We are a university research group that tests assistive mobility on an obstacle course and in public buildings. We need a powered wheelchair that drives on flat ground and climbs stairs with its rider aboard, two a year, for our own experiments.

1. It carries one rider of 90 kg.
2. It climbs and descends stairs of 170 mm rise and 280 mm going, at 5 s a step or faster. The rider is never tipped forward of upright.
3. On the flat it reaches 2 m/s and runs for an hour on one charge. It drives up a short 20° ramp and stands on it without power.
4. It turns on the spot within a 1.6 m circle. It also travels diagonally, up to 40° from straight ahead, without turning the rider.
5. It passes a 900 mm clear doorway and is at most 1.5 m long in any posture. When driving it clears obstacles 130 mm high.
6. Empty mass is 160 kg, for our vehicle's lift.
7. The rider may push with 500 N on the footplate and 400 N on the front of each armrest. The chair rolls off kerbs, so count three times the standing load at the wheels.
8. Rider and helper can each stop every drive. When power fails, the chair must not roll, sink or drop the rider.
9. It works from our 48 V chargers, in halls and on dry paving.
10. Bearings, keys and screws are stock ISO or DIN sizes, so that we can repair it ourselves.
11. Parts and materials should cost about €30,000 a chair.

A small general engineering workshop will build it. There is no money for moulds or dies, and pieces over 800 mm long don't fit its mill.

# The design

## What a loaded chair asks for

I add up the groups: wheels 56 kg, legs 15, frame and steering 41, electrics 21, links 8, tracks 25, seat 18. That is about 184 kg, over the 160 asked. I therefore size everything for 274 kg with the rider, or 2.69 kN.

- **Ramp:** 2.69 kN × sin 20° = 920 N.
- **Stair:** the pitch is 31.3°, so 1.39 kN pulls down the slope. Step noses lie 328 mm apart.
- **Kerb:** 3 × 670 N = 2.0 kN at a wheel.

## Two ways of moving in one doorway

| Choice | Taken | Rejected, and why |
|---|---|---|
| Flat ground | four steered, driven wheels | two driven wheels and castors can't travel diagonally without turning the rider |
| Stairs | two tracks between the wheels | outside the wheels they must clear the steered tyres, which at 40° reach 490 mm from the middle: over 980 mm, too wide for the door |
| Track lift | crossed links on two carts | a lift column has 132 mm between raised tracks and carts, less than its own 148 mm stroke |
| Seat tilt | actuators lying flat, with bell cranks | an upright actuator, 242 mm long when shut, would stand in the space of the raised tracks |

The wheelbase is 580 and the gauge 680. A turn on the spot needs atan(290/340) = 40.5° of steering; the range is ±45°.

The tracks have 890 mm between pulley axes. That always bears on at least two noses; under 655 mm they would at times bear on one.

## Lifting the tracks and moving the weight

Each 390 mm link runs from a cart to the far end of the track frame. Carts moving apart raise the tracks by 148 mm; carts moving the same way shift them 144 mm forward, which puts the weight between the noses on a stair. A parallelogram with one actuator couldn't shift them at a set height.

The links share no centre pin, so the tracks follow the ground in pitch. Four stops limit this to 11°.

With the tracks raised, the links lie nearly flat (387 along, 46 down), and a kerb under their middle would push each cart with four times its force. The carts are therefore driven home on the link stops, which take most of that load.

## Drives against loads

| Axis | Needed | Given |
|---|---|---|
| Wheel | 920 N × 0.2 m / 4 = 46 N m | 40 N m rated, 60 peak; 716°/s is 2.5 m/s |
| Steering | tyre scrub, about 0.8 × 1,000 N × 40 mm = 32 N m | 73 rated, 100 peak |
| Cart, on stairs with links free | 1.04 kN × 338/195 + 0.63 kN = 2.4 kN; more when the links lean on their stops | 4 kN rated, 6 peak |
| Track | (1.39 + 0.57 kN strip friction) / 2 × 51 mm = 50 N m | 71 rated, 150 peak |
| Seat, each side, feet pushing 500 N | 1.03 kN × 178/79 = 2.3 kN | 2.5 kN rated, 3 peak |

The track chain pulls 150 N m / 42.4 mm = 3.5 kN at peak, against 11 kN. A rider who stands on the footplate would ask 3.5 kN of each actuator, so the upright seat rests on two posts.

The seat tilts from 1° to 34°, more than the stair's pitch. The chair climbs backward, so the rider still leans back.

## A shallow frame that must not sag

Two cranked steel bars, 50 × 10, join the side beams under the battery. The front one takes up to 1.16 kN at rest, about two thirds of centre and rider. At three times that, the moment is 1.74 kN × 262 mm = 456 N m a side.

The bare bar would see 456,000 / 833 = 547 MPa, above the yield of S355. A deeper box has no room: the battery lies 10 mm above, and rails and actuators are fixed directly below. I weld a 4 mm rib on edge underneath, with windows for rails and screws. Its 15 × 4 lower tie then carries 456 N m / 59.5 mm = 7.7 kN, or 128 MPa.

Each wheel hangs on a bent leg with a 95 mm swing arm and a coil-over strut. The steering axis passes through the tyre's middle.

## Pieces for two chairs a year

| Family | Material | Process, and what it asks |
|---|---|---|
| Side beams | 6061, 30 mm plate | routed, being 870 long; bearing seats bored |
| Cross-members, ribs, legs | S355 | laser-cut; bars and legs bent; ribs stitch-welded, holes drilled afterwards |
| Track frame, carts, lugs, links, swing arms | 6061 | milled from plate or block |
| Track sides, guide plates, cranks | 6061 | laser-cut flat; bores and threads machined, on the router for the 994 mm track sides |
| Pulleys | 7075 | turned, teeth milled |
| Steering shafts, studs | 42CrMo4 | turned |
| Track shafts | C45 | turned, bearing seats ground |
| Boxes, covers, armrests | 5052 | laser-cut, bent |
| Wheel controller housings | PETG | printed, so no mould |
| Slide strips, footplate | HDPE | routed |

The price aim settles the tracks: a moulded track needs a tool, so I take an endless T20 timing belt with cleats. Hub motors, gearmotors, ball screws, actuators, rails and seat are bought too.

## Power, stopping and cables

A 48 V, 20 Ah pack lies on the centre line. One stop button is on the left armrest, the other on the left side for a helper. Either one opens two relays in series, which drop the contactor and let eight brakes fall: four wheels, two tracks, two carts. The seat actuators lock themselves.

Limited steering needs no slip rings. The wheel leads hang in a loop between clips on leg and frame.

## Building and servicing

1. Weld, straighten, drill and coat the cross-members. Join the rear one to the centre bars and fit the rails.
2. Run the carts on, then fit the front cross-member, whose rib shuts them in. Fit the cart drives.
3. Hang the finished tracks; add the seat linkage.
4. Bolt on the side beams, then push each leg's shaft up through its bearing cups.
5. Fit boxes and cables, and the seat last.

Steering and cart belts tighten by sliding their gearmotor mounts. The battery lid and tray slide out backward with the seat in place.

## Check against the brief

| Need | Verdict |
|---|---|
| 1. Rider 90 kg | drives met, as tabled, the 20° ramp on the tracks. The seat's have only 7% in hand on estimated weights: the load on the cranks must be measured, and stronger actuators fitted if it asks more than 2.5 kN. The cart drives are to be tested with the links on their stops, once their thrust there is worked out |
| 2. Stairs | speed met: 328 mm at 0.1 m/s is 3.3 s. The rider leans back: 34° of tilt and the backrest's own 15° make 49°, against 31.3° of stair and up to 11° that the chassis may lean downhill on its link stops. Stability missed: I estimate the weight 34 to 48 mm on the safe side of the next nose. The margin vanishes near 35°, so first climbs need ballast and a tether. A rider leaning 100 mm downhill takes 90 / 274 × 100 = 33 mm of it, so the tracks must reach further downhill before anyone rides them on stairs; how far is to be worked out, since the raised tracks now end about 60 mm behind the footplate and just under the calf pads, and it costs mass |
| 3. Speed | met, 2.5 m/s |
| 3. One hour | to be tested; 81 N × 2.5 m/s / 0.6 + 60 W is about 400 W from 960 Wh |
| 3. Ramp | to be tested; peak torque gives 4 × 60 / 0.2 = 1,200 N for short ramps, rated torque holds to 17°. The brakes also give 1,200 N, but the uphill tyres are lightly loaded and may slip. The downhill pair alone holds 600 of 920 N, so ramps over 12°, where the pull passes 2.69 kN × sin 12° = 559 N, are driven on the tracks, up backward and down forward as on stairs, at 0.1 m/s. The rider sets this on the touchscreen beforehand, as nothing on the chair measures the slope; on its wheels the chair may slide there. The tracks' drives are sized for 1.39 kN, and their brakes must be shown to hold |
| 4. Turning, diagonal | met, 1.4 m and 45°, with the tracks raised. With carts further forward, steering is held to 25° |
| 5. Width, length, clearance | width and length met: 794 mm with wheels straight, under 1.4 m long. Clearance met at ride height, 149 mm under the footplate, but missed at full bump until the tyres are measured. A bump of 12° would take 95 mm × sin 12° = 20 mm and leave 129, or 123 if only the front wheels sink. So it ends at 8°, on springs of 108 N/mm: losing (149 − 123) × 13 / 20 = 17 mm leaves 132, but only on round tyres. How far they flatten under load is still to be measured; if it is more than 2 mm, the bump must end sooner still |
| 6. Mass 160 kg | missed, by about 24 kg. May your vehicle's lift carry 184 kg, and what longer tracks add? Until you know, the chair stays off it |
| 7. Armrests | to be tested; 84 MPa in the bar, of about 190 for 5052-H32, more expected in the bend, whose stress must be worked out first |
| 7. Footplate | to be tested; the shin tube sees 126 MPa, and the hoop 124 at its front screw holes if the welded sleeves don't count. A rider who stands there on one foot brings the shin tube to about 235 MPa, of 355. The hoop then carries 883 N × 420 mm / 2 = 185 N m a side, and 36 more with the foot 90 mm off the middle. A 25 × 2 tube would see 221,000 / 393 = 562 MPa, so the hoop is 28 × 4, which sees 221,000 / 844 = 262 |
| 7. Kerb | frame tie 128 MPa, frame at the crank, where the rib is only 25 mm deep, about 160, and leg 271 MPa, of 355. To be tested at the swing arm's pivot: its M12 screw needs about 52 kN preload to stay closed, so it is of class 10.9, which gives about 61; 8.8 gives about 43. A torque wrench can miss by a fifth, which would leave 49, so the screw is tightened by its measured stretch, before the wheel goes on |
| 8. Stop, power loss | layout meets it; to be tested. On a stair each track's brake must hold 1.39 kN / 2 × 51 mm = 35 N m at the pulley, and its torque is still to be settled with the motor's maker. Steering has no brake; its axis passes through the tyre's middle, so the ground should hardly turn it, but if the test shows otherwise it needs one |
| 9. 48 V, dry use | dry use met; bare screws and rails rule out rain. The pack is lithium iron phosphate: do your 48 V chargers have its end voltage, a plug for its socket and no more than that socket's 20 A? Charging stays open until you answer |
| 10. Stock sizes | met but for M8 × 18 and M6 × 75 screws, which are cut from the next stock length |
| 11. Cost | not costed, and open until the bought parts are quoted and the made ones priced; stock tracks, flat plate and printed housings serve it |

The model below doesn't have the longer tracks. I won't release it until they are worked out, the tracks' brakes are shown to hold on a ramp and on a stair, and the tyres' flattening is measured.

design.py (build123d, millimetres) builds the pieces and their assembly, and ends with product, the parts list, where each made piece names the folder of its shop programs. Part 1 of 6:

FILE: design.py
"""Wheel-and-track stair-climbing wheelchair. x points forward, y to the rider's left, z up."""

import math
from collections import defaultdict
from contextlib import contextmanager
from functools import cache

from build123d import *


# ---------------------------------------------------------------- standards
PITCH = {3: 0.5, 4: 0.7, 5: 0.8, 6: 1, 8: 1.25, 10: 1.5, 12: 1.75}  # ISO 261 coarse threads
CLEAR = {3: 3.4, 4: 4.5, 5: 5.5, 6: 6.6, 8: 9, 10: 11, 12: 13}  # ISO 273 clearance holes
CAP_HEAD = {3: 5.5, 4: 7, 5: 8.5, 6: 10, 8: 13, 10: 16, 12: 18}  # ISO 4762
BUTTON_HEAD = {3: 5.7, 4: 7.6, 5: 9.5, 6: 10.5, 8: 14, 10: 17.5}  # ISO 7380
SUNK_HEAD = 2.24  # ISO 10642 head, times the thread
HEXAGON = {3: 5.5, 4: 7, 5: 8, 6: 10, 8: 13, 10: 16, 12: 18, 16: 24}  # across flats
KEYWAY = {2: (1.2, 1), 5: (3, 2.3), 6: (3.5, 2.8), 8: (4, 3.3)}  # DIN 6885: depth in the shaft and in the hub, by width
CLINCH_HOLE = 5.4  # for an M4 self-clinching nut
CIRCLIPS = {30: (31.4, 1.2, 3, 4.8), 47: (49.5, 1.75, 4.4, 6.4)}  # DIN 472, by bore: groove, thickness, width, height of the lugs
CIRCLIP_PLAY = 0.1
HOUSING_GRIP, SHAFT_GRIP, BUSH_GRIP = 0.02, 0.01, 0.04  # interference of bearings in N7 bores and on k6 shafts, and of wrapped bushes in H7 bores
LEAD_IN = 0.5

# ---------------------------------------------------------------- wheels and pose
WHEELBASE, GAUGE = 580, 680
WHEEL_D, TYRE_W = 400, 90
AXLE_Z = WHEEL_D / 2
STEER_RANGE, STEER_POSE = 45, 30
TRACK_X, CART_SPACING = -112, 226  # middle of the tracks; distance between the carts' pivots
CRANK_POSE = 86  # long arm of the seat cranks above the horizontal

# ---------------------------------------------------------------- frame
BEAM_REAR, BEAM_FRONT, BEAM_W, BEAM_T, BEAM_R, BEAM_Z = -475, 395, 100, 30, 14, 450
BEAM_POCKETS = [(-469, -442, 86, 24), (-384, -324, 70, 22), (-256, -184, 84, 22), (-160, -99, 84, 25), (99, 122, 70, 25), (186, 256, 70, 22), (324, 388, 86, 22)]  # from, to, width, depth
BEAM_FLOOR = 8  # over the pockets that screws go into
CROSS_W, CROSS_T, CROSS_Z = 50, 10, 361
CROSS_R = 40  # four thicknesses, since a rib is welded across the cold bends
CROSS_FRONT, CROSS_REAR = 150, -419
CROSS_KNEE, CROSS_END = 209, 385  # y of the lower bends and of the ends
RIB_X = {CROSS_FRONT: 21, CROSS_REAR: 6}  # from a cross-member's middle to the rear face of the rib that is welded under it
RIB_T, RIB_H = 4, {CROSS_FRONT: 62, CROSS_REAR: 75}
RIB_POST, RIB_WINDOW_Y, RIB_END = (95, 108), 172, 364  # along y
RIB_TIE_H, RIB_SILL_H, RIB_SLOPE_H, RIB_END_H = 15, 30, 25, 6  # under the middle window, the side windows and the crank, and at the ends
RIB_SWEEP_R, RIB_CORNER_R, RIB_SPANNER_ROOM = 130, 10, 13
CROSS_BOLTS = {x: [(-12, -26), (-12, 26), (rib - RIB_SPANNER_ROOM, 0)] for x, rib in RIB_X.items()}  # about the beam's middle line
FRAME_X, FRAME_L = (CROSS_FRONT + CROSS_REAR) / 2, CROSS_FRONT - CROSS_REAR + CROSS_W
BAR_W, BAR_T, BAR_Y = 48, 20, 78
BAR_BOLT_X, BAR_BOLT_Y = FRAME_L / 2 - 32, 12
BAR_POCKET, LAP_SHIM_T, LAP_PLAY = (44, 30, 14), 1, 0.6
DECK_Z = CROSS_Z + BAR_T

# ---------------------------------------------------------------- steering
BELT_PITCH, BELT_PLD, BELT_BACK, BELT_W, BELT_TEETH = 8, 0.686, 1.554, 20, 90  # HTD 8M
STEER_TEETH, PINION_TEETH = 32, 22
PULLEY_Z, PULLEY_FACE, PULLEY_FLANGE = BEAM_Z + BEAM_T + 2, 21, 2
TAPER_BORE, TAPER_OD, TAPER_W, TAPER_CUP = 25, 47, 15, 11.5  # bearing 32005
CONE_GRIP = 0.025  # the lower cone sits on an n6 seat
TAPER_GAP = CIRCLIPS[TAPER_OD][1]  # both cups bear on one circlip
STEM_FLANGE_D, STEM_FLANGE_T, STEM_PILOT_D, STEM_BOLT_CIRCLE, STEM_BORE = 68, 10, 20, 48, (14, 46)
SHIELD_D, SHIELD_T = 50, 0.5
GEARHEAD_D, GEARHEAD_L, GEARHEAD_PILOT, GEARHEAD_CIRCLE, GEARHEAD_SHAFT = 62, 104, 40, 52, 14
STEER_MOTOR_D, STEER_MOTOR_L = 50, 108
GEARHEAD_POCKET, BELT_TAKE_UP = 16, 3
MOUNT_ENDS, MOUNT_T, MOUNT_SCREWS = (-52, 36), 8, [(x, side * y) for x, y in ((-45, 18), (29, 25)) for side in (-1, 1)]  # x runs away from the steering axis
LOCK_ANGLE, LOCK_R, LOCK_PIN_D, LOCK_PIN_L, LOCK_GROOVE = STEER_RANGE + 2, 31, 6, 20, 6.5  # steering stop
LOCK_HOLE_D = LOCK_PIN_D - 0.02  # reamed under size, so that the stop pin grips by 0.03
BRACKET_POST, BRACKET_H, BRACKET_ARM_T, BRACKET_W = (48, 76), 50, 9, 14
BRACKET_SCREWS = (55, 69)
SENSOR_D, SENSOR_H, SENSOR_GAP, SENSOR_SCREW_H = 15, 8.5, 1, 47
MAGNET_D, MAGNET_H, MAGNET_HOLDER_H, MAGNET_SPIGOT = 6, 2.5, 6.5, 5
SENSOR_LEAD_X = 90  # hole for the encoder's lead, from the steering axis
COVER_REAR, COVER_FRONT, COVER_W, COVER_H, COVER_BEVEL, COVER_T = -426, 357, 94, 55, 22, 1
CAP_T, CAP_SCREW_Y, CAP_SCREW_H = 12, 16, 42

# ---------------------------------------------------------------- legs and suspension; "in" is inboard of the tyre's middle
LEG_T, LEG_R, LEG_IN, LEG_W, LEG_TOP = 10, 20, 54, 70, 237
ARM_REACH, ARM_BOSS_D, ARM_BOSS_T, ARM_WEB_T, ARM_BLOCK, ARM_BLOCK_T = 95, 44, 38, 22, 48, 50
ARM_BUSH = (25, 28, 16.5, 35, 1.5)  # bore, outside, length, flange, its thickness
PIVOT_FLANGE_T = 2.5
ARM_IN = LEG_IN + LEG_T + ARM_BUSH[4]
AXLE_SEAT_D = 20
STRUT_L, STRUT_LOW, STRUT_IN, STRUT_EYE_W, STRUT_PIN = 150, 45, ARM_IN + 34, 14, 12
ARM_RANGE, STRUT_PIN_SEAT, FORK_TOP, FORK_DEEP, FORK_W = (-3, 8), 29.8, STRUT_LOW + 14, 30, STRUT_EYE_W + 1
SPRING_OD, SPRING_WIRE, SPRING_COILS, SPRING_FITTED, SPRING_FREE, SPRING_TOP = 45, 7, 4, 90, 95.2, 30  # 108 N/mm, 1900 N at full bump
STUD_FOOT_D, STUD_SPIGOT_D, STUD_SPIGOT_L, BUMP_D, BUMP_H = 28, 14, 3.5, 24, 14.5
CLIP_X, CLIP_Z, CLIP_D, CLIP_REACH, CLIP_W, CLIP_T = -20, 170, 13, 18, 12, 1.5  # holds the wheel's leads on the leg
RING_D, RING_IN, RING_W = 81, 51, 10
READER_X, READER_SCREW_Y = 53, 11

# ---------------------------------------------------------------- track lift
RAIL_W, RAIL_H, RAIL_PITCH, RAIL_SINK = 20, 17.5, 60, 8.5  # profile rail, size 20
CARRIAGE_L, CARRIAGE_W, CARRIAGE_H, CARRIAGE_HOLES = 77.5, 44, 30, (36, 32)
LIFT_RAIL_REAR, LIFT_RAIL_FRONT = -399, 175
LIFT_RAIL_HOLES = [FRAME_X + k * RAIL_PITCH for k in range(-4, 6)]
CART_NOSE, CART_L, CART_W, CART_T, CART_PAD = 24, 156, 200, 8, 8
CART_WINDOW = (-68, -27)
CART_Z = CROSS_Z - CARRIAGE_H - CART_PAD - CART_T
CART_CARRIAGES = (CART_NOSE - CART_L / 4, CART_NOSE - 3 * CART_L / 4)
SPINDLE_D, SPINDLE_LEAD, SPINDLE_Y, SPINDLE_Z = 14, 4, 30, 339
NUT_D, NUT_FLANGE_D, NUT_CIRCLE = 26, 46, 36
NUT_BLOCK_X, NUT_BLOCK_L, NUT_BLOCK_W, NUT_BLOCK_H, NUT_BLOCK_SINK, NUT_BLOCK_PLAY = -76, 46, 48, 35, 2, 0.3
NUT_BLOCK_SCREWS = [(x, z) for x in (-18, 18) for z in (20, 38)]
DRIVE_PLATE_W, DRIVE_PLATE_H, DRIVE_PLATE_T, DRIVE_PLATE_WING, DRIVE_PLATE_STEP = 360, 48, 25, 8, 108
DRIVE_PLATE_X = CROSS_REAR - CROSS_W / 2
DRIVE_PLATE_BOLTS = (-99, -57, 57, 99)
THRUST_BEARING, END_BEARING = (10, 30, 9), (8, 22, 7)  # 7200 and 608
SUPPORT_X, SUPPORT_W, SUPPORT_H, SUPPORT_T, SUPPORT_BOLT_Y = 128, 106, 37, 16, 10
CART_BELT_PITCH, CART_BELT_C, CART_PULLEY_TEETH = 5, 110, 20  # HTD 5M
CART_GEAR_D, CART_GEAR_PILOT, CART_GEAR_CIRCLE = 42, 25, 35
CART_MOUNT_L, CART_MOUNT_T, CART_MOUNT_SCREWS, CART_TAKE_UP = 60, 5, (50, 16), 3
GUARD_L, GUARD_H, GUARD_PILLAR, GUARD_PILLAR_Y = 356, 42, 35, 85  # over the cart belts
WIRE_POT_Y, WIRE_POT_SCREW_Y = 79, 12
LINK_L, LINK_T, LINK_EYE_D, LINK_W, LINK_INNER_Y, LINK_OUTER_Y = 390, 15, 50, 32, 43, 60
LINK_BUSH, LINK_PLAY, LINK_SWING = (16, 18, 17, 24, 1), 0.1, (-9.9, 23.1)
LINK_PIN, LINK_PIN_L = 16, 20
LINK_PIN_SEAT = LINK_PIN_L - LINK_BUSH[2] - 2 * LINK_PLAY
TRACK_LIFT, STAIR_SHIFT = 148.2, 144  # the raised tracks pass over 150, with the links home on their stops; on stairs both carts stand so far forward, which puts the weight between the noses that bear
STAIR_SPACING = 202  # on the steps the rear cart closes up to this: the tracks come lower, so that the chassis leans further uphill before its rear wheels catch it
# The wheels have their full lock with the carts' middle 5 to 25 forward; further forward the controller keeps them within 25 degrees, clear of the track drives,
# and the seat reclined, with the footplate clear of the tracks
# Each link bar has a stop that comes down on the bar which crosses it. The stops hold the tracks' pitch within 11 degrees; they hold it at nil with the
# pivots 158 apart, and again with the tracks raised. There all four are the hard stop, short of the links' dead centre: the carts are driven home on them
# before their brakes fall, so that a kerb under the raised tracks loads the stops and not the ball screws
LINK_STOP_X, LINK_STOP_Y, LINK_STOP_D, LINK_STOP_L = 119, 5.5, 20, 16
WEB_L, WEB_T, WEB_WINDOW, WEB_SCREW_X = 170, 12, 56, 65
UPPER_PIVOT_Z, LOWER_PIVOT_SPACING, LOWER_PIVOT_H = 289, 450, 86
LINK_SPAN = (CART_SPACING + LOWER_PIVOT_SPACING) / 2
LINK_DROP = math.sqrt(LINK_L**2 - LINK_SPAN**2)
TRACK_Z = UPPER_PIVOT_Z - LINK_DROP - LOWER_PIVOT_H  # datum of the tracks
LUG_W, LUG_T, LUG_SCREW_X = 44, 22, 14
LUG_YS = [y - LINK_BUSH[4] - LINK_PLAY - LUG_T / 2 for y in (LINK_INNER_Y, LINK_OUTER_Y)]

# ---------------------------------------------------------------- tracks; heights are above their datum, AXLE_H under the pulleys' axes
TRACK_Y, TRACK_W, TRACK_GAP, TRACK_C = 125, 50, 52, 890
TRACK_PITCH, TRACK_PLD, TRACK_BACK, TRACK_TOOTH, TRACK_TEETH, CLEAT_H = 20, 1.425, 1.575, 5, 16, 9  # T20 with cleats
AXLE_H, SIDE_T, SIDE_R, SIDE_LOW, SIDE_STEP = 55, 5, 52, 30, 45  # the plates stay clear of a stair's nose between two cleats
SIDE_BOLTS, SIDE_POSTS, SIDE_BOLT_H, SPACER_D = (-235, -195, -98, 0, 98, 195, 235), (-355, 355), 19.5, 10
LADDER_L, LADDER_T, LADDER_H, LADDER_RAIL, LADDER_RUNG = 510, 20, 6, 20, 55
LADDER_W = 2 * TRACK_Y - TRACK_GAP - 2 * SIDE_T
STRIP_L, STRIP_H = 770, 10.8
TRACK_BEARING, BEARING_SHOULDER_D = (25, 47, 12), 41  # 6005, 6.5 kN at rest; the jack shaft's takes 4.5 kN at peak torque
CHAIN_BEARING = (25, 47, 16)  # double-row 3005, 14 kN at rest; beside the large sprocket it takes 6 kN at peak torque
IDLER_BEARING, IDLER_SHOULDER_D, IDLER_COLLAR_D = (20, 42, 12), 36, 24  # 6004
HOUSING_D, HOUSING_L, HOUSING_PILOT, HOUSING_CIRCLE = 66, 14, 36, 57
INNER_HOUSING_D, INNER_HOUSING_L, INNER_PILOT, INNER_CIRCLE, INNER_LIP = 74, 8, 52, 64, 2
DRIVE_PULLEY_W, IDLER_W, COLLAR_D = 48, 30, 30
TENSION_X, TENSION_T, TENSION_H, TENSION_SCREW_H, JACK_SCREW_Y, JACK_SCREW_L, IDLER_TAKE_UP = -375, 16, 36, 11, 20, 75, 10
CHAIN_PITCH, CHAIN_LINKS, CHAIN_Y, CHAIN_PLATE, SPROCKET_T = 9.525, 82, 83.35, 4.1, 5.3  # 06B-1
BIG_SPROCKET, SMALL_SPROCKET = (28, 25, 45, 30), (16, 20, 36, 25)  # teeth, bore, hub and length
DRIVE_KEY, JACK_KEY, GEARBOX_KEY = (8, 7, 28), (6, 6, 22), (6, 6, 56)  # the first two go in pairs; at most 70 MPa at rated and 145 at peak torque
SHOE_X, SHOE_H, SHOE_R, SHOE_L, SHOE_W, SHOE_FOOT, SHOE_SCREW_X, SHOE_HOLE = 215, 45, 60, 34, 12, 28, 9, 8  # tightens the chain, whose rollers pass at SHOE_H
CHAIN_GUARD_TOP, CHAIN_GUARD_PILLAR = 105, 20
JACK_H, SERVO_LEAN, SERVO_W, SERVO_L, GEARBOX_L = 65, 45, 68, 168, 84
SLEEVE_D, QUILL_D, QUILL_IN, QUILL_OUT = 40, 30, 62, 6  # the gearbox's hollow shaft, behind and before its face

# ---------------------------------------------------------------- seat linkage
CRANK_X, CRANK_Z, CRANK_LONG, CRANK_SHORT, CRANK_BEND, CRANK_T = -153, 391, 190, 90, 135, 10
SLIDER_Z, SEAT_PIVOTS, SEAT_RAIL_Z = 452, 230, 408
SEAT_RAIL_REAR, SEAT_RAIL_FRONT = -395, -181
SEAT_RAIL_HOLES = [(SEAT_RAIL_REAR + SEAT_RAIL_FRONT) / 2 + (k - 1.5) * RAIL_PITCH for k in range(4)]
GUIDE_T, GUIDE_Y, GUIDE_TOP, GUIDE_FRONT = 12, BAR_Y + BAR_W / 2, 426, -124
GUIDE_SCREWS = [FRAME_X - k * RAIL_PITCH for k in (0, 1, 2, 4)]
SLIDER_T, SLIDER_BACK = 10, 19
SEAT_BUSH, CRANK_BUSH = (12, 14, 12, 20, 1), (16, 18, 12, 24, 1)
CRANK_FOOT_D, CRANK_FOOT_T, CRANK_SPIGOT_L, CRANK_NOTCH = 34, 3, 7, (22, 25, 13)  # the notch lies along and beside the short arm
SEAT_PIN, SEAT_PIN_L, SEAT_PLAY = 12, 30, 0.1
SEAT_LUG_W, SEAT_LUG_T, SEAT_LUG_H, SEAT_LUG_SCREW_X = 38, SEAT_PIN_L - SEAT_BUSH[2], 20, 12.5
ACTUATOR_Z, ACTUATOR_SHUT, ACTUATOR_STROKE, ACTUATOR_EYE_W, CLEVIS_W = 330, 242, 100, 12, 25
CLEVIS_GAP, CLEVIS_THROAT = ACTUATOR_EYE_W + 2 * SEAT_PLAY, 13.5
POST_Y, POST_D, SEAT_UPRIGHT = 111, 16, 1  # at this tilt the seat plate rests on two posts
CRANK_Y = GUIDE_Y + GUIDE_T + CRANK_FOOT_T + CRANK_BUSH[4]
ACTUATOR_Y = CRANK_Y + CRANK_T / 2
SLIDER_Y = GUIDE_Y + GUIDE_T + CARRIAGE_H
REAR_LUG_Y = SLIDER_Y - SEAT_BUSH[4] - SEAT_LUG_T / 2
FRONT_LUG_Y = CRANK_Y + CRANK_T + SEAT_BUSH[4] + SEAT_LUG_T / 2
SEAT_TILT = math.degrees(math.asin((CRANK_Z + CRANK_LONG * math.sin(math.radians(CRANK_POSE)) - SLIDER_Z) / SEAT_PIVOTS))
SLIDER_X = CRANK_X + CRANK_LONG * math.cos(math.radians(CRANK_POSE)) - SEAT_PIVOTS * math.cos(math.radians(SEAT_TILT))
CRANK_UPRIGHT = math.degrees(math.asin((SLIDER_Z + SEAT_PIVOTS * math.sin(math.radians(SEAT_UPRIGHT)) - CRANK_Z) / CRANK_LONG))
POST_REACH = CROSS_FRONT - POST_D / 2 - CRANK_X - CRANK_LONG * math.cos(math.radians(CRANK_UPRIGHT)) + SEAT_PIVOTS
POST_H = round(SLIDER_Z + SEAT_LUG_H + POST_REACH * math.tan(math.radians(SEAT_UPRIGHT)) - CROSS_Z - CROSS_T, 1)

# ---------------------------------------------------------------- seat and rests; x and z run from the rear pivot, along and square to the seat plate
PLATE_REAR, PLATE_FRONT, PLATE_W, PLATE_T = -22, 385, 384, 8
PLATE_TOP = SEAT_LUG_H + PLATE_T
SEAT_BOLTS_X, SEAT_BOLT_Y = (70, 310), 135
SEAT_W = 420
# sections of the shell: its spine (x, z), its rim (x, z), half its width, and the thickness of its floor and of its sides
SEAT_ROWS = [(462, 40, 462, 70, 178, 14, 20), (440, 33, 436, 76, 196, 22, 26), (412, 32, 404, 112, 205, 26, 32), (385, 32, 374, 186, 209, 26, 36),
             (345, 32, 338, 226, 210, 26, 38), (280, 32, 290, 238, 210, 26, 38), (190, 32, 238, 246, 210, 26, 38), (95, 32, 196, 268, 210, 26, 38),
             (12, 36, 160, 296, 210, 26, 38), (-42, 78, 128, 322, 210, 26, 38), (-68, 155, 88, 354, 210, 26, 38), (-94, 255, 28, 398, 209, 26, 38),
             (-120, 360, -42, 455, 207, 26, 36), (-146, 455, -94, 500, 203, 24, 32), (-164, 518, -128, 536, 196, 22, 28), (-167, 540, -141, 548, 182, 14, 20)]
EYE_X, EYE_Z, EYE_L, EYE_H, EYE_RIM, EYE_SLOPE = 111, 183, 124, 76, 15, 18
TUBE_D, TUBE_WALL, CRUSH_D = 28, 4, 10  # holds a rider who stands on one foot
HOOP_Y, HOOP_REAR, HOOP_FRONT, HOOP_R, HOOP_BOLTS = 179, 170, 523, 55, (200, 360)
HOOP_Z = SEAT_LUG_H - TUBE_D / 2
SHIN_D, SHIN_WALL, SHIN_L, SHIN_DROP, SHIN_START = 25, 3, 336, 60, 5
CALF_X, CALF_L, CALF_W, CALF_T, CALF_Y, CALF_PLATE_T = 126, 170, 110, 54, 74, 3
CALF_SCREW_X, CALF_EDGE = 40, 13
FOOT_L, FOOT_W, FOOT_T, FOOT_HEEL, FOOT_RISE = 228, 280, 20, 22, 14
FOOT_BRACKET_L, FOOT_BRACKET_W, FOOT_BRACKET_T = 110, 80, 5
FOOT_SCREWS = [(x, y) for x in (-5, 72) for y in (-28, 28)]
FOOT_GROOVES, FOOT_NUT_SINK = (62, 80, 98, 116), 9
REST_T, REST_R, REST_Y, REST_Z = 10, 15, SEAT_W / 2 + 6, 250
REST_POST, REST_TAIL, REST_TAB_W = (210, 200, 168), (42, 284), 36  # x, and z of the bolts
REST_FLARE_DROP, REST_FLARE_R, REST_RELIEF_L = 10, 20, 40  # from so far under its bend, a post's front edge runs out into the bar at 45 degrees
PAD_REAR, PAD_Y, PAD_W, PAD_T, PAD_SCREWS = 145, 262, 58, 32, (215, 330)
PAD_FRONTS = {"right": 425, "left": 366}
SCREEN_X, SCREEN_Y, SCREEN_L, SCREEN_W, SCREEN_T, SCREEN_VESA = 232, 338, 152, 90, 32, 75
SCREEN_PLATE_T, SCREEN_PLATE_SCREWS = 4, (172, 292)
STOP_X, STOP_HOLE, POD_L, POD_WALL, POD_POCKET, POD_SCREW_X = 400, 22.3, 64, 4, 42, 26.5
STICK_PIVOT_X, STICK_REACH, STICK_ARM_W, STICK_ARM_T, STICK_CIRCLE, STICK_WASHER_T = 385, 86, 56, 10, 40, 1.5
STICK_SWING, STICK_STOP_R, STICK_STOP_D, STICK_PIVOT_D, STICK_PIN_L = 90, 16, 8, 10, 20
DISC_SPRING, DISCS = (10.2, 20, 1.1), 5  # DIN 2093 A, 1.55 high when free
DISC_STACK = STICK_PIN_L - STICK_WASHER_T - STICK_ARM_T - 2  # under a washer; presses with 1150 N

# ---------------------------------------------------------------- boxes
SHEET_T, LID_T = 2, 1
SEAL_GAP, SEAL_SQUEEZE = 1.5, 0.5  # foam seals are 2 thick when free
BATTERY_W, BATTERY_H, BATTERY_LIP, BATTERY_SEAM = 200, 87, 22, 12
BATTERY_LID_SCREW_Y, BATTERY_BOLT_X, BATTERY_BOLT_Y = 70, FRAME_L / 2 - 62, 88
CONTROL_W, CONTROL_H, CONTROL_Z, CONTROL_PILLAR = 370, 126, 280, 105
CONTROL_DEEP = SHEET_T + CONTROL_PILLAR + LID_T
CONTROL_X = CROSS_FRONT + CROSS_W / 2
CONTROL_BOLTS = (-170, -50, 50, 170)
CONTROL_PILLARS = [(y, z) for y in (-172, 172) for z in (20, 100)]
CONTROL_FEED, LAMP_WINDOW = (-145, 105), ((-115, 88), (16, 28))  # the feed's socket is in the back
DIN_RAIL_L, DIN_RAIL_X, DIN_RAIL_SCREW_Y = 330, 54, 159  # EN 60715
SOCKET_ROWS, SOCKET_PITCH, SOCKET_COUNT, SOCKET_Y = (58, 80), 18, 12, 49
# sealed push-pull connectors: thread, angle of the key, and contacts; a plug goes only into its own kind of socket
CONNECTORS = {"Motor": (12, 0, "10 contacts 4.5 A, two to each motor pole"), "Servo": (12, 30, "6 contacts 7 A, 12 A peak"), "Signal": (12, 150, "10 contacts 2 A"), "Bus": (12, 180, "8 contacts 5 A"),
              "Power": (22, 0, "2 contacts 80 A and 4 contacts 5 A"), "Wheel": (22, 150, "3 contacts 30 A and 8 contacts 2 A"), "Charge": (22, 180, "2 contacts 20 A")}
SOCKET_FLATS, SOCKET_COLLAR, SOCKET_TAIL, PLUG_NOSE, PLUG_L = 1.5, 2.5, 11, 9, 26  # the flats keep a socket from turning in its hole
SWITCH_X, SWITCH_Y, SWITCH_HOLE = 86, 168, 16.2
HOUSE_X, HOUSE_L, HOUSE_H, HOUSE_R, HOUSE_WALL, HOUSE_PILLAR, HOUSE_Z, HOUSE_PLATE_T = -33, 310, 176, 8, 2.5, 45, 402, 4
HOUSE_DEEP = HOUSE_WALL + HOUSE_PILLAR
PORT_X, PORT_SIZE = 108, (14, 8)
# sockets under a housing and clips on its plate, by their x on the chair
WHEEL_SOCKET_X, ENCODER_SOCKET_X, FEED_SOCKET_X, BUS_SOCKET_X, STOP_SOCKET_XS, HOUSE_CLIP_X, HOUSE_CLIP_Z = 20, 48, -78, -104, (-122, -140), 95, 419
HOLDER_XS, HOLDER_Z, HOLDER_FOOT = (37, 117), 44, 3  # behind the housing's middle
HOUSE_BOLT_X = 139
HOUSE_PILLARS = [(x, z) for x in (-138, 138) for z in (20, 105)]
DRIVER_X, DRIVER_Z, DRIVER_SIZE, DRIVER_HOLES = 62, 122, (100, 80, 30), (84, 64)
BOARD_L, BOARD_W, BOARD_T, BOARD_HOLES, BOARD_PLUGS, BOARD_AT, BOARD_POST = 54, 96, 1.6, (46, 88), (12, 36), (262, 0), 12
# units in the battery box: place, size and fixing holes
PACK = ((-20, 0), (350, 180, 76), (300, 70))
BACKUP = ((200, -47), (66, 86, 62), (44, 0))
CONVERTER = ((200, 47), (66, 86, 40), (44, 0))
CONTACTOR = ((-262, 30), (50, 44, 58), (34, 0))
FUSES_Y, FUSES_SIZE, FUSES_HOLES, MASTER_Y, GAUGE_Y = 22, (132, 78, 36), (110, 50), -72, -68


# ================================================================ modelling helpers
X, Y, Z = Vector(1, 0, 0), Vector(0, 1, 0), Vector(0, 0, 1)
ON_FLOOR = (Align.CENTER, Align.CENTER, Align.MIN)


def both(size):
    return (-size, size)


def polar(radius, angle):
    return radius * math.cos(math.radians(angle)), radius * math.sin(math.radians(angle))


def bolt_circle(d, count=4, start=45):
    return [polar(d / 2, start + k * 360 / count) for k in range(count)]


def pattern(size, centre=(0, 0)):
    """The corners of a rectangle; two points if one of its sides is nil."""
    return sorted({(centre[0] + x, centre[1] + y) for x in both(size[0] / 2) for y in both(size[1] / 2)})


def level(spots, z):
    return [(x, y, z) for x, y in spots]


def at(point=(0, 0, 0), way=Z, x=None):
    """A place at a point, with its z along way."""
    return Location(Plane(point, x_dir=x if x is not None else Y if abs(Vector(way).X) > 0.9 else X, z_dir=way))


def outline(*corners):
    """A face inside corners (x, y) or (x, y, radius)."""
    runs = []
    for before, corner, after in zip(corners[-1:] + corners[:-1], corners, corners[1:] + corners[:1]):
        tip = Vector(*corner[:2])
        if len(corner) == 2:
            runs.append([tip])
            continue
        back, on = (Vector(*before[:2]) - tip).normalized(), (Vector(*after[:2]) - tip).normalized()
        half = math.acos(back.dot(on)) / 2
        reach, rise = corner[2] / math.tan(half), corner[2] / math.sin(half) - corner[2]
        runs.append([tip + back * reach, tip + (back + on).normalized() * rise, tip + on * reach])
    return joined(runs)


def wrapped(*circles):
    """A face whose edge runs anticlockwise round circles (x, y, radius); a negative radius is a hollow, 0 a corner."""
    normals = []
    for (x0, y0, r0), (x1, y1, r1) in zip(circles, circles[1:] + circles[:1]):
        normals.append(math.atan2(y1 - y0, x1 - x0) - math.acos((r0 - r1) / math.hypot(x1 - x0, y1 - y0)))
    runs = []
    for (x, y, r), start, end in zip(circles, normals[-1:] + normals[:-1], normals):
        sweep = (end - start) % math.tau - (math.tau if r < 0 else 0)
        runs.append([Vector(x + r * math.cos(start + f * sweep), y + r * math.sin(start + f * sweep)) for f in ((0, 0.5, 1) if r else (0,))])
    return joined(runs)


def joined(runs):
    """A face from corners (one point) and arcs (three points), with lines between them."""
    edges = []
    for run, following in zip(runs, runs[1:] + runs[:1]):
        if len(run) == 3:
            edges.append(Edge.make_three_point_arc(*run))
        if (following[0] - run[-1]).length > 1e-6:
            edges.append(Edge.make_line(run[-1], following[0]))
    face = Face(Wire(edges))
    return face if face.normal_at().Z > 0 else -face


def folded(points, thick, radius):
    """The section of a sheet that is bent along a middle line, with that inside radius."""
    line, sides = [Vector(*p) for p in points], {1: [], -1: []}
    ways = [(b - a).normalized() for a, b in zip(line, line[1:])]
    for point, before, after in zip(line, ways[:1] + ways, ways + ways[-1:]):
        turn = before.cross(after).Z
        shift = Z.cross(before + after) * (thick / 2 / (1 + before.dot(after)))
        for hand, side in sides.items():
            corner = point + shift * hand
            side.append((corner.X, corner.Y) + ((radius + thick * (turn * hand < 0),) if abs(turn) > 1e-9 else ()))
    return outline(*sides[-1], *sides[1][::-1])


def half_section(*corners):
    """What is revolved about z: corners as (diameter, z) or (diameter, z, radius)."""
    return Plane.XZ * outline(*[(d / 2, *rest) for d, *rest in corners])


def sink(points, way, *corners):
    """Cuts a round hole of steps (diameter, depth) at each point, into a face that looks along way."""
    cutter = Solid.revolve(half_section((0, 0), *[(d, -depth) for d, depth in corners], (0, -corners[-1][1]) if corners[-1][0] else (0, -corners[-1][1] / 2)), 360, Axis.Z)
    add([cutter.moved(at(point, way)) for point in points], mode=Mode.SUBTRACT)


def drill(points, way, d, depth):
    sink(points, way, (d, 0), (d, depth))


def counterbore(points, way, m, depth, deep=None):
    head, deep = CAP_HEAD[m] + 1, deep or m + 0.5
    sink(points, way, (head, 0), (head, deep), (CLEAR[m], deep), (CLEAR[m], depth))


def countersink(points, way, m, depth):
    sink(points, way, (SUNK_HEAD * m, 0), (CLEAR[m], (SUNK_HEAD * m - CLEAR[m]) / 2), (CLEAR[m], depth))


def tap(points, way, m, depth, spare=3):
    """A blind thread, with the core hole so many pitches deeper and the drill's point."""
    core, floor = round(m - PITCH[m] + 0.01, 1), depth + spare * PITCH[m]
    sink(points, way, (m, 0), (m, depth), (core, depth), (core, floor), (0, floor + 0.3 * core))


def seat(points, way, d, depth):
    """A reamed or bored seat with its lead-in."""
    sink(points, way, (d + 2 * LEAD_IN, 0), (d, LEAD_IN), (d, depth))


def lighten(points, way, d, depth):
    """Blind holes with the drill's point."""
    sink(points, way, (d, 0), (d, depth), (0, depth + 0.3 * d))


def bearing_bore(points, d, depth, *clips):
    """A through bore down from each point, with both lead-ins, and a groove from each depth in clips."""
    bore, (groove, thick, *_) = d - HOUSING_GRIP, CIRCLIPS[d]
    grooves = [corner for top in clips for corner in ((bore, top), (groove, top), (groove, top + thick + CIRCLIP_PLAY), (bore, top + thick + CIRCLIP_PLAY))]
    sink(points, Z, (bore + 2 * LEAD_IN, 0), (bore, LEAD_IN), *grooves, (bore, depth - LEAD_IN), (bore + 2 * LEAD_IN, depth))


def shaft_keyway(d, z, width, length, ways=(X,)):
    """A closed keyway in a shaft along z, on each of those sides."""
    for way in ways:
        with BuildSketch(Plane(way * (d / 2 - KEYWAY[width][0]), Y, way)) as slot:
            with Locations((0, z * way.X)):
                SlotOverall(length, width, rotation=90)
        extrude(slot.sketch, amount=width, dir=way, mode=Mode.SUBTRACT)


def hub_keyway(d, width, start, end, pair=False):
    """A keyway through a bore along z, on its +x side; a pair lies on both sides."""
    with Locations((0, 0, start)):
        Box((d / 2 + KEYWAY[width][1]) * (1 + pair), width, end - start, align=(Align.CENTER if pair else Align.MIN, Align.CENTER, Align.MIN), mode=Mode.SUBTRACT)


# ---------------------------------------------------------------- toothed belts and chains
def pitch_radius(teeth, pitch):
    return teeth * pitch / math.tau


@cache
def stretches(wheels):
    """A loop that runs clockwise round wheels (x, y, radius); a negative radius presses on its back. For each wheel: itself, the next, the normal and length of the straight, and the arc after it."""
    pairs = list(zip(wheels, wheels[1:] + wheels[:1]))
    normals = [math.atan2(b[1] - a[1], b[0] - a[0]) + math.acos((a[2] - b[2]) / math.dist(a[:2], b[:2])) for a, b in pairs]
    return [(a, b, normal, math.sqrt(math.dist(a[:2], b[:2]) ** 2 - (a[2] - b[2]) ** 2), abs(b[2]) * (math.copysign(1, b[2]) * (normal - following) % math.tau))
            for (a, b), normal, following in zip(pairs, normals, normals[1:] + normals[:1])]


def loop_length(wheels):
    return sum(run + arc for *_, run, arc in stretches(wheels))


def taut(length, *wheels):
    """The wheels of a loop of that pitch length; the last one is moved along x to suit."""
    *others, (x, y, r) = wheels
    for _ in range(20):
        x += (length - loop_length((*others, (x, y, r)))) / 2
    return (*others, (x, y, r))


def on_loop(wheels, s, h):
    """The point s along a loop from where it leaves the first wheel, and h outside its pitch line."""
    s %= loop_length(wheels)
    for (x0, y0, r0), (x1, y1, r1), normal, run, arc in stretches(wheels):
        if s < run:
            return x0 + (r0 + h) * math.cos(normal) + s * math.sin(normal), y0 + (r0 + h) * math.sin(normal) - s * math.cos(normal)
        if s <= run + arc:
            return x1 + (r1 + h) * math.cos(normal - (s - run) / r1), y1 + (r1 + h) * math.sin(normal - (s - run) / r1)
        s -= run + arc


def mesh(wheels, phase):
    """With a groove of the first wheel at phase: where a tooth lies on the loop, and the last wheel's groove."""
    path = stretches(wheels)[:-1]
    first, (_, last, normal, _, arc) = (path[0][2] - math.radians(phase)) * wheels[0][2], path[-1]
    return first, math.degrees(normal - (first + arc - sum(run + wrap for *_, run, wrap in path)) / last[2])


def toothed_loop(wheels, pitch, teeth, first, half_tooth):
    """A polygon along a loop, with a tooth of points (along, outward) at each pitch."""
    tooth = [(-u, h) for u, h in half_tooth[::-1] if u < pitch / 2] + half_tooth
    return Wire.make_polygon([on_loop(wheels, first + k * pitch + u, h) for k in range(teeth) for u, h in tooth])


def cut_grooves(teeth, tip_r, root_r, root_depth, mouth, z, face):
    """Round-bottomed grooves across a pulley's rim, one of them on +x."""
    groove = wrapped((tip_r - root_depth, 0, root_r), (tip_r + 1, -mouth / 2, 0), (tip_r + 1, mouth / 2, 0))
    with BuildSketch(Plane.XY.offset(z)) as grooves:
        with PolarLocations(0, teeth):
            add(groove)
    extrude(grooves.sketch, amount=face, mode=Mode.SUBTRACT)


STEER_R, PINION_R = pitch_radius(STEER_TEETH, BELT_PITCH), pitch_radius(PINION_TEETH, BELT_PITCH)
STEER_LOOP = taut(BELT_TEETH * BELT_PITCH, (0, 0, STEER_R), (WHEELBASE / 2, 0, PINION_R))
STEER_C = STEER_LOOP[-1][0]
GEARHEAD_X = WHEELBASE / 2 - STEER_C
TRACK_R = pitch_radius(TRACK_TEETH, TRACK_PITCH)
TRACK_LOOP = ((0, 0, TRACK_R), (TRACK_C, 0, TRACK_R))
# from the large sprocket, x runs backward and y down
CHAIN_LOOP = taut(CHAIN_LINKS * CHAIN_PITCH, (0, 0, pitch_radius(BIG_SPROCKET[0], CHAIN_PITCH)), (TRACK_C / 2 - SHOE_X, AXLE_H - SHOE_H + SHOE_R, -SHOE_R),
                  (TRACK_C / 3, AXLE_H - JACK_H, pitch_radius(SMALL_SPROCKET[0], CHAIN_PITCH)))
JACK_X = TRACK_C / 2 - CHAIN_LOOP[-1][0]


# ================================================================ frame
CAP_XS = (COVER_REAR + CAP_T / 2, COVER_FRONT - CAP_T / 2)
HOUSE_BOLTS = (-HOUSE_BOLT_X, 0, HOUSE_BOLT_X)


@cache
def make_side_beam():
    """Carries two steering axes and their gearmotors. The origin is under the middle of the wheelbase."""
    axes, motors = both(WHEELBASE / 2), both(GEARHEAD_X)
    mount_screws = [(end * (GEARHEAD_X - x), y) for end in both(1) for x, y in MOUNT_SCREWS]
    with BuildPart() as beam:
        with BuildSketch():
            with Locations(((BEAM_REAR + BEAM_FRONT) / 2, 0)):
                RectangleRounded(BEAM_FRONT - BEAM_REAR, BEAM_W, BEAM_R)
        extrude(amount=BEAM_T)
        for start, end, wide, deep in BEAM_POCKETS:
            with BuildSketch():
                with Locations(((start + end) / 2, 0)):
                    RectangleRounded(end - start, wide, 10)
            extrude(amount=deep, mode=Mode.SUBTRACT)
        # the gearheads' mounts slide in their pocket; a lever at its end tightens a belt
        with BuildSketch():
            RectangleRounded(2 * round(GEARHEAD_X - MOUNT_ENDS[0] + BELT_TAKE_UP), GEARHEAD_D + 3, 8)
        extrude(amount=GEARHEAD_POCKET + MOUNT_T, mode=Mode.SUBTRACT)
        with BuildSketch():
            with Locations(*[(x, 0) for x in motors]):
                SlotCenterToCenter(BELT_TAKE_UP, 22)
            with Locations(*mount_screws):
                SlotCenterToCenter(BELT_TAKE_UP, 6)
        extrude(amount=BEAM_T, mode=Mode.SUBTRACT)
        with BuildSketch(Plane.XY.offset(BEAM_T)):  # the pulleys' stop pins run in these
            for x in axes:
                SlotArc(Edge.make_three_point_arc(*[Vector(x, 0) + Vector(*polar(math.copysign(LOCK_R, x), 90 + f * LOCK_ANGLE)) for f in (-1, 0, 1)]), LOCK_PIN_D + 0.4)
        extrude(amount=-LOCK_GROOVE, mode=Mode.SUBTRACT)
        bearing_bore([(x, 0, BEAM_T) for x in axes], TAPER_OD, BEAM_T, (BEAM_T - TAPER_GAP) / 2 - CIRCLIP_PLAY)
        drill([(end * (WHEELBASE / 2 - x), 0, BEAM_T) for end in both(1) for x in BRACKET_SCREWS], Z, 4, BEAM_FLOOR)  # M4
        drill([(x, 0, BEAM_T) for x in both(WHEELBASE / 2 - SENSOR_LEAD_X)], Z, 9, BEAM_FLOOR)
        drill([(CAP_XS[1], y, BEAM_T) for y in both(CAP_SCREW_Y)], Z, 4, BEAM_FLOOR)  # M4
        tap([(CAP_XS[0], y, BEAM_T) for y in both(CAP_SCREW_Y)], Z, 4, 10)
        tap([(x + dx, dy, 0) for x in (CROSS_REAR, CROSS_FRONT) for dx, dy in CROSS_BOLTS[x]], -Z, 8, 18)
        for side in both(1):
            tap([(HOUSE_X + x, side * BEAM_W / 2, BEAM_T / 2) for x in HOUSE_BOLTS], side * Y, 5, 10)
    return beam.part


CROSS_RISE = BEAM_Z - CROSS_T - CROSS_Z
CROSS_LINE = [(-CROSS_END, CROSS_RISE), (-CROSS_KNEE - CROSS_RISE, CROSS_RISE), (-CROSS_KNEE, 0), (CROSS_KNEE, 0), (CROSS_KNEE + CROSS_RISE, CROSS_RISE), (CROSS_END, CROSS_RISE)]


def cross_member(x):
    """Cranked flat bar at x, with the holes for the beams and the centre bars."""
    extrude(Plane.YZ * folded([(y, z + CROSS_T / 2) for y, z in CROSS_LINE], CROSS_T, CROSS_R), amount=CROSS_W / 2, both=True)
    drill([(dx, y + dy, CROSS_RISE + CROSS_T) for y in both(GAUGE / 2) for dx, dy in CROSS_BOLTS[x]], Z, CLEAR[8], CROSS_T)
    lap = FRAME_X + math.copysign(BAR_BOLT_X, x) - x
    drill([(lap, y + dy, CROSS_T) for y in both(BAR_Y) for dy in both(BAR_BOLT_Y)], Z, 8, CROSS_T)  # M8


@cache
def make_front_cross_member():
    with BuildPart() as member:
        cross_member(CROSS_FRONT)
        drill([(LIFT_RAIL_HOLES[-1] - CROSS_FRONT, y, CROSS_T) for y in both(BAR_Y)], Z, 5, CROSS_T)  # M5
        countersink([(SUPPORT_X + SUPPORT_T / 2 - CROSS_FRONT, y, CROSS_T) for y in both(SUPPORT_BOLT_Y)], Z, 6, CROSS_T)
        countersink([(x, y, CROSS_T) for x in both(SEAT_LUG_SCREW_X) for y in both(ACTUATOR_Y)], Z, 8, CROSS_T)
        countersink([(0, y, 0) for y in both(POST_Y)], -Z, 6, CROSS_T)
        tap([(CROSS_W / 2, y, CROSS_T / 2) for y in CONTROL_BOLTS], X, 5, 10)
    return member.part


@cache
def make_rear_cross_member():
    with BuildPart() as member:
        cross_member(CROSS_REAR)
        countersink([((DRIVE_PLATE_T - CROSS_W) / 2, y, CROSS_T) for y in DRIVE_PLATE_BOLTS], Z, 6, CROSS_T)
    return member.part


def cross_rib(deep):
    """Stands on edge under a cross-member, as the tension chord of a truss. x runs across the chair and z forward; the bar's underside is y = 0."""
    knee = CROSS_KNEE + CROSS_T / 2 * math.tan(math.radians(45 / 2))
    edge, neck = knee + RIB_SLOPE_H / math.sin(math.radians(45)), CROSS_RISE - RIB_SLOPE_H
    half = [(edge - deep, -deep, RIB_SWEEP_R), (edge + neck, neck, CROSS_R), (RIB_END, CROSS_RISE - RIB_END_H, RIB_T), (RIB_END, CROSS_RISE),
            (knee + CROSS_RISE, CROSS_RISE, CROSS_R), (knee, 0, CROSS_R + CROSS_T)]
    with BuildPart() as rib:
        with BuildSketch():
            add(outline(*half, *[(-x, *rest) for x, *rest in half[::-1]]))
            RectangleRounded(2 * RIB_POST[0], 2 * (deep - RIB_TIE_H), RIB_CORNER_R, mode=Mode.SUBTRACT)
            with Locations(*[(x, 0) for x in both((RIB_POST[1] + RIB_WINDOW_Y) / 2)]):
                RectangleRounded(RIB_WINDOW_Y - RIB_POST[1], 2 * (deep - RIB_SILL_H), RIB_CORNER_R, mode=Mode.SUBTRACT)
        extrude(amount=RIB_T)
    return rib.part


@cache
def make_front_rib():
    """Lies between the front cart's last place and the controller box. The rails end in its middle window, and the ball screws go in through it."""
    return cross_rib(RIB_H[CROSS_FRONT])


@cache
def make_rear_rib():
    """Ball screws and draw wires pass its middle window, and the cart gearmotors with their mounts the side ones."""
    return cross_rib(RIB_H[CROSS_REAR])

@cache
def make_centre_bar():
    """Lies in and on both cross-members and carries a lift rail. Turned end for end, it serves both sides."""
    holes = [x - FRAME_X for x in LIFT_RAIL_HOLES[:-1]]
    with BuildPart() as bar:
        Box(FRAME_L, BAR_W, BAR_T, align=ON_FLOOR)
        with Locations(*[(x, 0, 0) for x in both(FRAME_L / 2)]):
            Box(2 * (CROSS_W + LAP_PLAY), BAR_W, CROSS_T + LAP_SHIM_T, align=ON_FLOOR, mode=Mode.SUBTRACT)
        with BuildSketch(Plane.XY.offset(BAR_T)):
            with Locations(*[(x + RAIL_PITCH / 2, 0) for x in holes[:-1]]):
                RectangleRounded(*BAR_POCKET[:2], 8)
        extrude(amount=-BAR_POCKET[2], mode=Mode.SUBTRACT)
        countersink([(x, y, BAR_T) for x in both(BAR_BOLT_X) for y in both(BAR_BOLT_Y)], Z, 8, BAR_T)
        tap([(x, 0, 0) for x in holes], -Z, 5, 13)
        tap([(x, BATTERY_BOLT_Y - BAR_Y, BAR_T) for x in both(BATTERY_BOLT_X)], Z, 5, 10)
        tap([(x, BAR_W / 2, BAR_T / 2) for x in {end * (x - FRAME_X) for end in both(1) for x in GUIDE_SCREWS}], Y, 6, 15)
    return bar.part


@cache
def make_lap_shim():
    """Lies between a cross-member and a centre bar. Its sheet is picked to suit the rolled plate, so that both lie flush over the rail within 0.02"""
    with BuildPart() as shim:
        with BuildSketch():
            Rectangle(CROSS_W, BAR_W)
            with Locations(*[(BAR_BOLT_X - (FRAME_L - CROSS_W) / 2, y) for y in both(BAR_BOLT_Y)]):
                Circle(CLEAR[8] / 2, mode=Mode.SUBTRACT)
        extrude(amount=LAP_SHIM_T)
    return shim.part


# ================================================================ steering
STEM_Z = AXLE_Z + LEG_TOP  # underside of the steering shaft's flange
CONE_ZS = [BEAM_Z + BEAM_T / 2 + side * (TAPER_GAP / 2 + TAPER_W) for side in both(1)]  # backs of the inner rings
PULLEY_TOP = PULLEY_Z + PULLEY_FLANGE + PULLEY_FACE
STEM_THREAD = (PULLEY_TOP + 2.5 - STEM_Z, PULLEY_TOP + 12 - STEM_Z)
STEM_KEY_Z = (PULLEY_Z + PULLEY_TOP) / 2 - 0.5


@cache
def make_steering_shaft():
    shoulder, bearing, seat_end, (neck, top) = CONE_ZS[0] - SHIELD_T - STEM_Z, CONE_ZS[0] + TAPER_W - STEM_Z, PULLEY_TOP - 0.5 - STEM_Z, STEM_THREAD
    pilot, tight, slip = STEM_PILOT_D - 0.04, TAPER_BORE + CONE_GRIP, TAPER_BORE - 0.02
    with BuildPart() as shaft:
        revolve(half_section((0, -8), (pilot - 1, -8), (pilot, -7.5), (pilot, 0), (STEM_FLANGE_D - 1, 0), (STEM_FLANGE_D, 0.5), (STEM_FLANGE_D, STEM_FLANGE_T - 0.5),
                             (STEM_FLANGE_D - 1, STEM_FLANGE_T), (31, STEM_FLANGE_T), (31, shoulder), (tight, shoulder), (tight, bearing), (slip, bearing + 0.2),
                             (slip, seat_end - 0.5), (slip - 1, seat_end), (13.6, seat_end), (13.6, neck), (16, neck), (16, top - 1), (14, top), (0, top)), Axis.Z)  # M16 x 1.5
        lighten([(0, 0, top)], Z, MAGNET_D + 0.1, MAGNET_SPIGOT + 1)  # for the magnet's holder
        lighten([(0, 0, -8)], -Z, *STEM_BORE)
        drill(level(bolt_circle(STEM_BOLT_CIRCLE), STEM_FLANGE_T), Z, 8, STEM_FLANGE_T)  # M8
        shaft_keyway(TAPER_BORE, STEM_KEY_Z - STEM_Z, 8, 20)
    return shaft.part


@cache
def make_magnet_holder():
    """Stands on the steering shaft, and keeps the encoder's magnet 4 clear of the steel."""
    top, floor = MAGNET_HOLDER_H, MAGNET_HOLDER_H - MAGNET_H
    with BuildPart() as holder:
        revolve(half_section((0, -MAGNET_SPIGOT), (MAGNET_D - 0.6, -MAGNET_SPIGOT), (MAGNET_D, 0.3 - MAGNET_SPIGOT), (MAGNET_D, 0), (9.4, 0), (10, 0.3), (10, top - 0.3), (9.4, top),
                             (MAGNET_D + 0.1, top), (MAGNET_D + 0.1, floor), (0, floor - 0.3 * (MAGNET_D + 0.1))), Axis.Z)
    return holder.part


@cache
def make_gearhead_mount():
    """Slides under the beam; its four clamping screws lie clear of pulley and belt. The gearhead's face lies on z = 0."""
    with BuildPart() as mount:
        with BuildSketch():
            with Locations((sum(MOUNT_ENDS) / 2, 0)):
                RectangleRounded(MOUNT_ENDS[1] - MOUNT_ENDS[0], GEARHEAD_D, 8)
        extrude(amount=MOUNT_T)
        drill([(0, 0, 0)], -Z, 19, MOUNT_T)
        seat([(0, 0, 0)], -Z, GEARHEAD_PILOT, 5.5)
        countersink(level(bolt_circle(GEARHEAD_CIRCLE), MOUNT_T), Z, 5, MOUNT_T)
        drill(level(MOUNT_SCREWS, MOUNT_T), Z, 5, MOUNT_T)  # M5
    return mount.part


@cache
def make_bearing_shield():
    with BuildPart() as shield:
        with BuildSketch():
            Circle(SHIELD_D / 2)
            Circle(TAPER_BORE / 2 + 0.2, mode=Mode.SUBTRACT)
        extrude(amount=SHIELD_T)
    return shield.part


BELT_GROOVE = (2.7, 0.85, 6.8)  # HTD 8M: root radius, depth of its centre, width 1 outside the rim


@cache
def make_steering_pulley():
    """32 teeth; the belt lies on its flange, and its hub presses on the upper bearing."""
    tip, hub, top = 2 * (STEER_R - BELT_PLD), CONE_ZS[1] - PULLEY_Z, PULLEY_FLANGE + PULLEY_FACE
    with BuildPart() as pulley:
        revolve(half_section((TAPER_BORE + 1, hub), (31, hub), (31, 0), (86, 0), (86, PULLEY_FLANGE), (tip, PULLEY_FLANGE), (tip, top), (TAPER_BORE + 1, top),
                             (TAPER_BORE, top - 0.5), (TAPER_BORE, hub + 0.5)), Axis.Z)
        cut_grooves(STEER_TEETH, tip / 2, *BELT_GROOVE, PULLEY_FLANGE + 1, PULLEY_FACE)
        hub_keyway(TAPER_BORE, 8, hub, top)
        drill([(0, LOCK_R, 0)], -Z, LOCK_HOLE_D, top)
        lighten(level(bolt_circle(52, 8, 90)[1:], 0), -Z, 14, 16)
    return pulley.part


@cache
def make_motor_pulley():
    """22 teeth; it is fitted with its flange on top."""
    tip, top = 2 * (PINION_R - BELT_PLD), PULLEY_FLANGE + PULLEY_FACE + 2
    with BuildPart() as pulley:
        revolve(half_section((GEARHEAD_SHAFT + 1, 0), (60, 0), (60, PULLEY_FLANGE), (tip, PULLEY_FLANGE), (tip, top - 2), (24, top - 2), (24, top), (GEARHEAD_SHAFT + 1, top),
                             (GEARHEAD_SHAFT, top - 0.5), (GEARHEAD_SHAFT, 0.5)), Axis.Z)
        cut_grooves(PINION_TEETH, tip / 2, *BELT_GROOVE, PULLEY_FLANGE + 1, PULLEY_FACE)
        hub_keyway(GEARHEAD_SHAFT, 5, 0, top)
    return pulley.part


@cache
def make_encoder_bracket():
    """Stands inside the belt's loop and reaches over the steering shaft, which is its z axis."""
    (near, far), half = BRACKET_POST, BRACKET_W / 2
    with BuildPart() as bracket:
        with BuildSketch(Plane.XY.offset(BRACKET_H)):
            add(wrapped((0, 0, 13), (near - 10, -half - 30, -30), (near + 5, -half, 0), (near + 5, half, 0), (near - 10, half + 30, -30)))
        extrude(amount=-BRACKET_ARM_T)
        with BuildSketch():
            with Locations(((near + far) / 2, 0)):
                RectangleRounded(far - near, BRACKET_W, 4)
        extrude(amount=BRACKET_H)
        drill([(0, 0, BRACKET_H)], Z, SENSOR_D + 0.25, BRACKET_ARM_T)
        counterbore([(x, 0, BRACKET_H) for x in BRACKET_SCREWS], Z, 4, BRACKET_H, 8)
        drill([(-13, 0, SENSOR_SCREW_H)], -X, 3, 7)  # M3 set screw
    return bracket.part


COVER_LINE = [(-COVER_W / 2 + COVER_T / 2, 0), (-COVER_W / 2 + COVER_T / 2, COVER_H - COVER_T / 2), (COVER_W / 2 - COVER_T / 2 - COVER_BEVEL, COVER_H - COVER_T / 2),
              (COVER_W / 2 - COVER_T / 2, COVER_H - COVER_T / 2 - COVER_BEVEL), (COVER_W / 2 - COVER_T / 2, 0)]


@cache
def make_belt_cover():
    """Its bevelled side, +y, faces outward."""
    length = COVER_FRONT - COVER_REAR
    with BuildPart() as cover:
        extrude(Plane.YZ * folded(COVER_LINE, COVER_T, 3), amount=length / 2, both=True)
        drill([(x, 0, COVER_H) for x in both((length - CAP_T) / 2)], Z, CLEAR[4], COVER_T)
    return cover.part


@cache
def make_cover_cap():
    """Closes an end of the belt cover; it stands on y = 0."""
    half, high = COVER_W / 2 - COVER_T - 0.3, COVER_H - COVER_T
    with BuildPart() as cap:
        extrude(outline((-half, 0), (half, 0), (half, high - COVER_BEVEL + 0.3, 4), (half - COVER_BEVEL + 0.3, high, 4), (-half, high, 4)), amount=CAP_T / 2, both=True)
        counterbore([(x, high, 0) for x in both(CAP_SCREW_Y)], Y, 4, high, high - CAP_SCREW_H)
        tap([(0, high, 0)], Y, 4, 13)
    return cap.part


# ================================================================ legs and suspension
def leg(hand):
    """Bent plate from the steering shaft down the inner side of the wheel. The origin is the wheel's middle; hand is the sign of inboard along y."""
    half, eye, strut = LEG_W / 2, ARM_BOSS_D / 2, STRUT_LOW + STRUT_L
    line = [(-hand * half, LEG_TOP - LEG_T / 2), (hand * (LEG_IN + LEG_T / 2), LEG_TOP - LEG_T / 2), (hand * (LEG_IN + LEG_T / 2), -eye)]
    blade = outline((-half, LEG_TOP), (-half, strut - 25, 30), (ARM_REACH - eye, 45, 40), (ARM_REACH - eye, -eye, eye), (ARM_REACH + eye, -eye, eye), (ARM_REACH + eye, 62, 60), (half, strut - 15, 30), (half, LEG_TOP))
    with BuildPart() as plate:
        extrude(Plane.YZ * folded(line, LEG_T, LEG_R), amount=2 * ARM_REACH, both=True)
        extrude(Plane.XZ * blade, amount=2 * LEG_IN, both=True, mode=Mode.INTERSECT)
        with BuildSketch(Plane.XY.offset(LEG_TOP)):
            with Locations((0, -hand * half / 2)):
                Rectangle(LEG_W, half)
            Circle(half, mode=Mode.SUBTRACT)
        extrude(amount=-LEG_T, mode=Mode.SUBTRACT)
        seat([(0, 0, LEG_TOP)], Z, STEM_PILOT_D, LEG_T)
        countersink(level(bolt_circle(STEM_BOLT_CIRCLE), LEG_TOP - LEG_T), -Z, 8, LEG_T)
        drill([(ARM_REACH, hand * LEG_IN, 0)], -hand * Y, 12, LEG_T)  # M12
        sink([(0, hand * LEG_IN, strut)], -hand * Y, (SUNK_HEAD * 10, 0), (STUD_SPIGOT_D, (SUNK_HEAD * 10 - STUD_SPIGOT_D) / 2), (STUD_SPIGOT_D, LEG_T))  # the strut's stud and its screw
        drill([(CLIP_X, hand * LEG_IN, CLIP_Z)], -hand * Y, 4, LEG_T)  # M4
    return plate.part


@cache
def make_leg_a():
    return leg(1)


@cache
def make_leg_b():
    return leg(-1)


def swing_arm(up):
    """The axle lies along z, the pivot at +x; up is the sign of the strut's side along y."""
    half, slot, eye = ARM_BLOCK / 2, STRUT_IN - ARM_IN, (0, up * STRUT_LOW, ARM_BLOCK_T)
    with BuildPart() as arm:
        with BuildSketch():
            add(wrapped((0, 0, half - 2), (ARM_REACH, 0, ARM_BOSS_D / 2)))
        extrude(amount=ARM_WEB_T)
        with BuildSketch():
            add(outline((-half, -up * half, 10), (half, -up * half, 10), (half, up * FORK_TOP, 10), (-half, up * FORK_TOP, 10)))
        extrude(amount=ARM_BLOCK_T)
        fillet(arm.edges().filter_by(Axis.Z).filter_by(lambda e: abs(e.center().X - half) < 5 and abs(abs(e.center().Y) - half + 2) < 0.1 and e.length < ARM_WEB_T + 1), 8)
        with Locations((ARM_REACH, 0, 0)):
            Cylinder(ARM_BOSS_D / 2, ARM_BOSS_T, align=ON_FLOOR)
        seat([(ARM_REACH, 0, ARM_BOSS_T)], Z, ARM_BUSH[1], ARM_BOSS_T)
        seat([(ARM_REACH, 0, 0)], -Z, ARM_BUSH[1], 1)
        seat([(0, 0, 0)], -Z, AXLE_SEAT_D, ARM_BLOCK_T)
        hub_keyway(AXLE_SEAT_D, 6, 0, ARM_BLOCK_T)
        with Locations((0, up * (FORK_TOP - FORK_DEEP / 2), slot)):  # fork for the strut's lower eye
            Box(ARM_BLOCK, FORK_DEEP, FORK_W, mode=Mode.SUBTRACT)
        sink([eye], Z, (STRUT_PIN + 0.1, 0), (STRUT_PIN + 0.1, STRUT_PIN_SEAT), (10, STRUT_PIN_SEAT), (10, ARM_BLOCK_T))  # M10 under the shoulder's seat
        tap([(READER_X, y, 0) for y in both(READER_SCREW_Y)], -Z, 3, 10)
    return arm.part


@cache
def make_swing_arm_a():
    return swing_arm(-1)


@cache
def make_swing_arm_b():
    return swing_arm(1)


PIVOT_SLEEVE_L = ARM_BOSS_T + 2 * ARM_BUSH[4] + 0.2
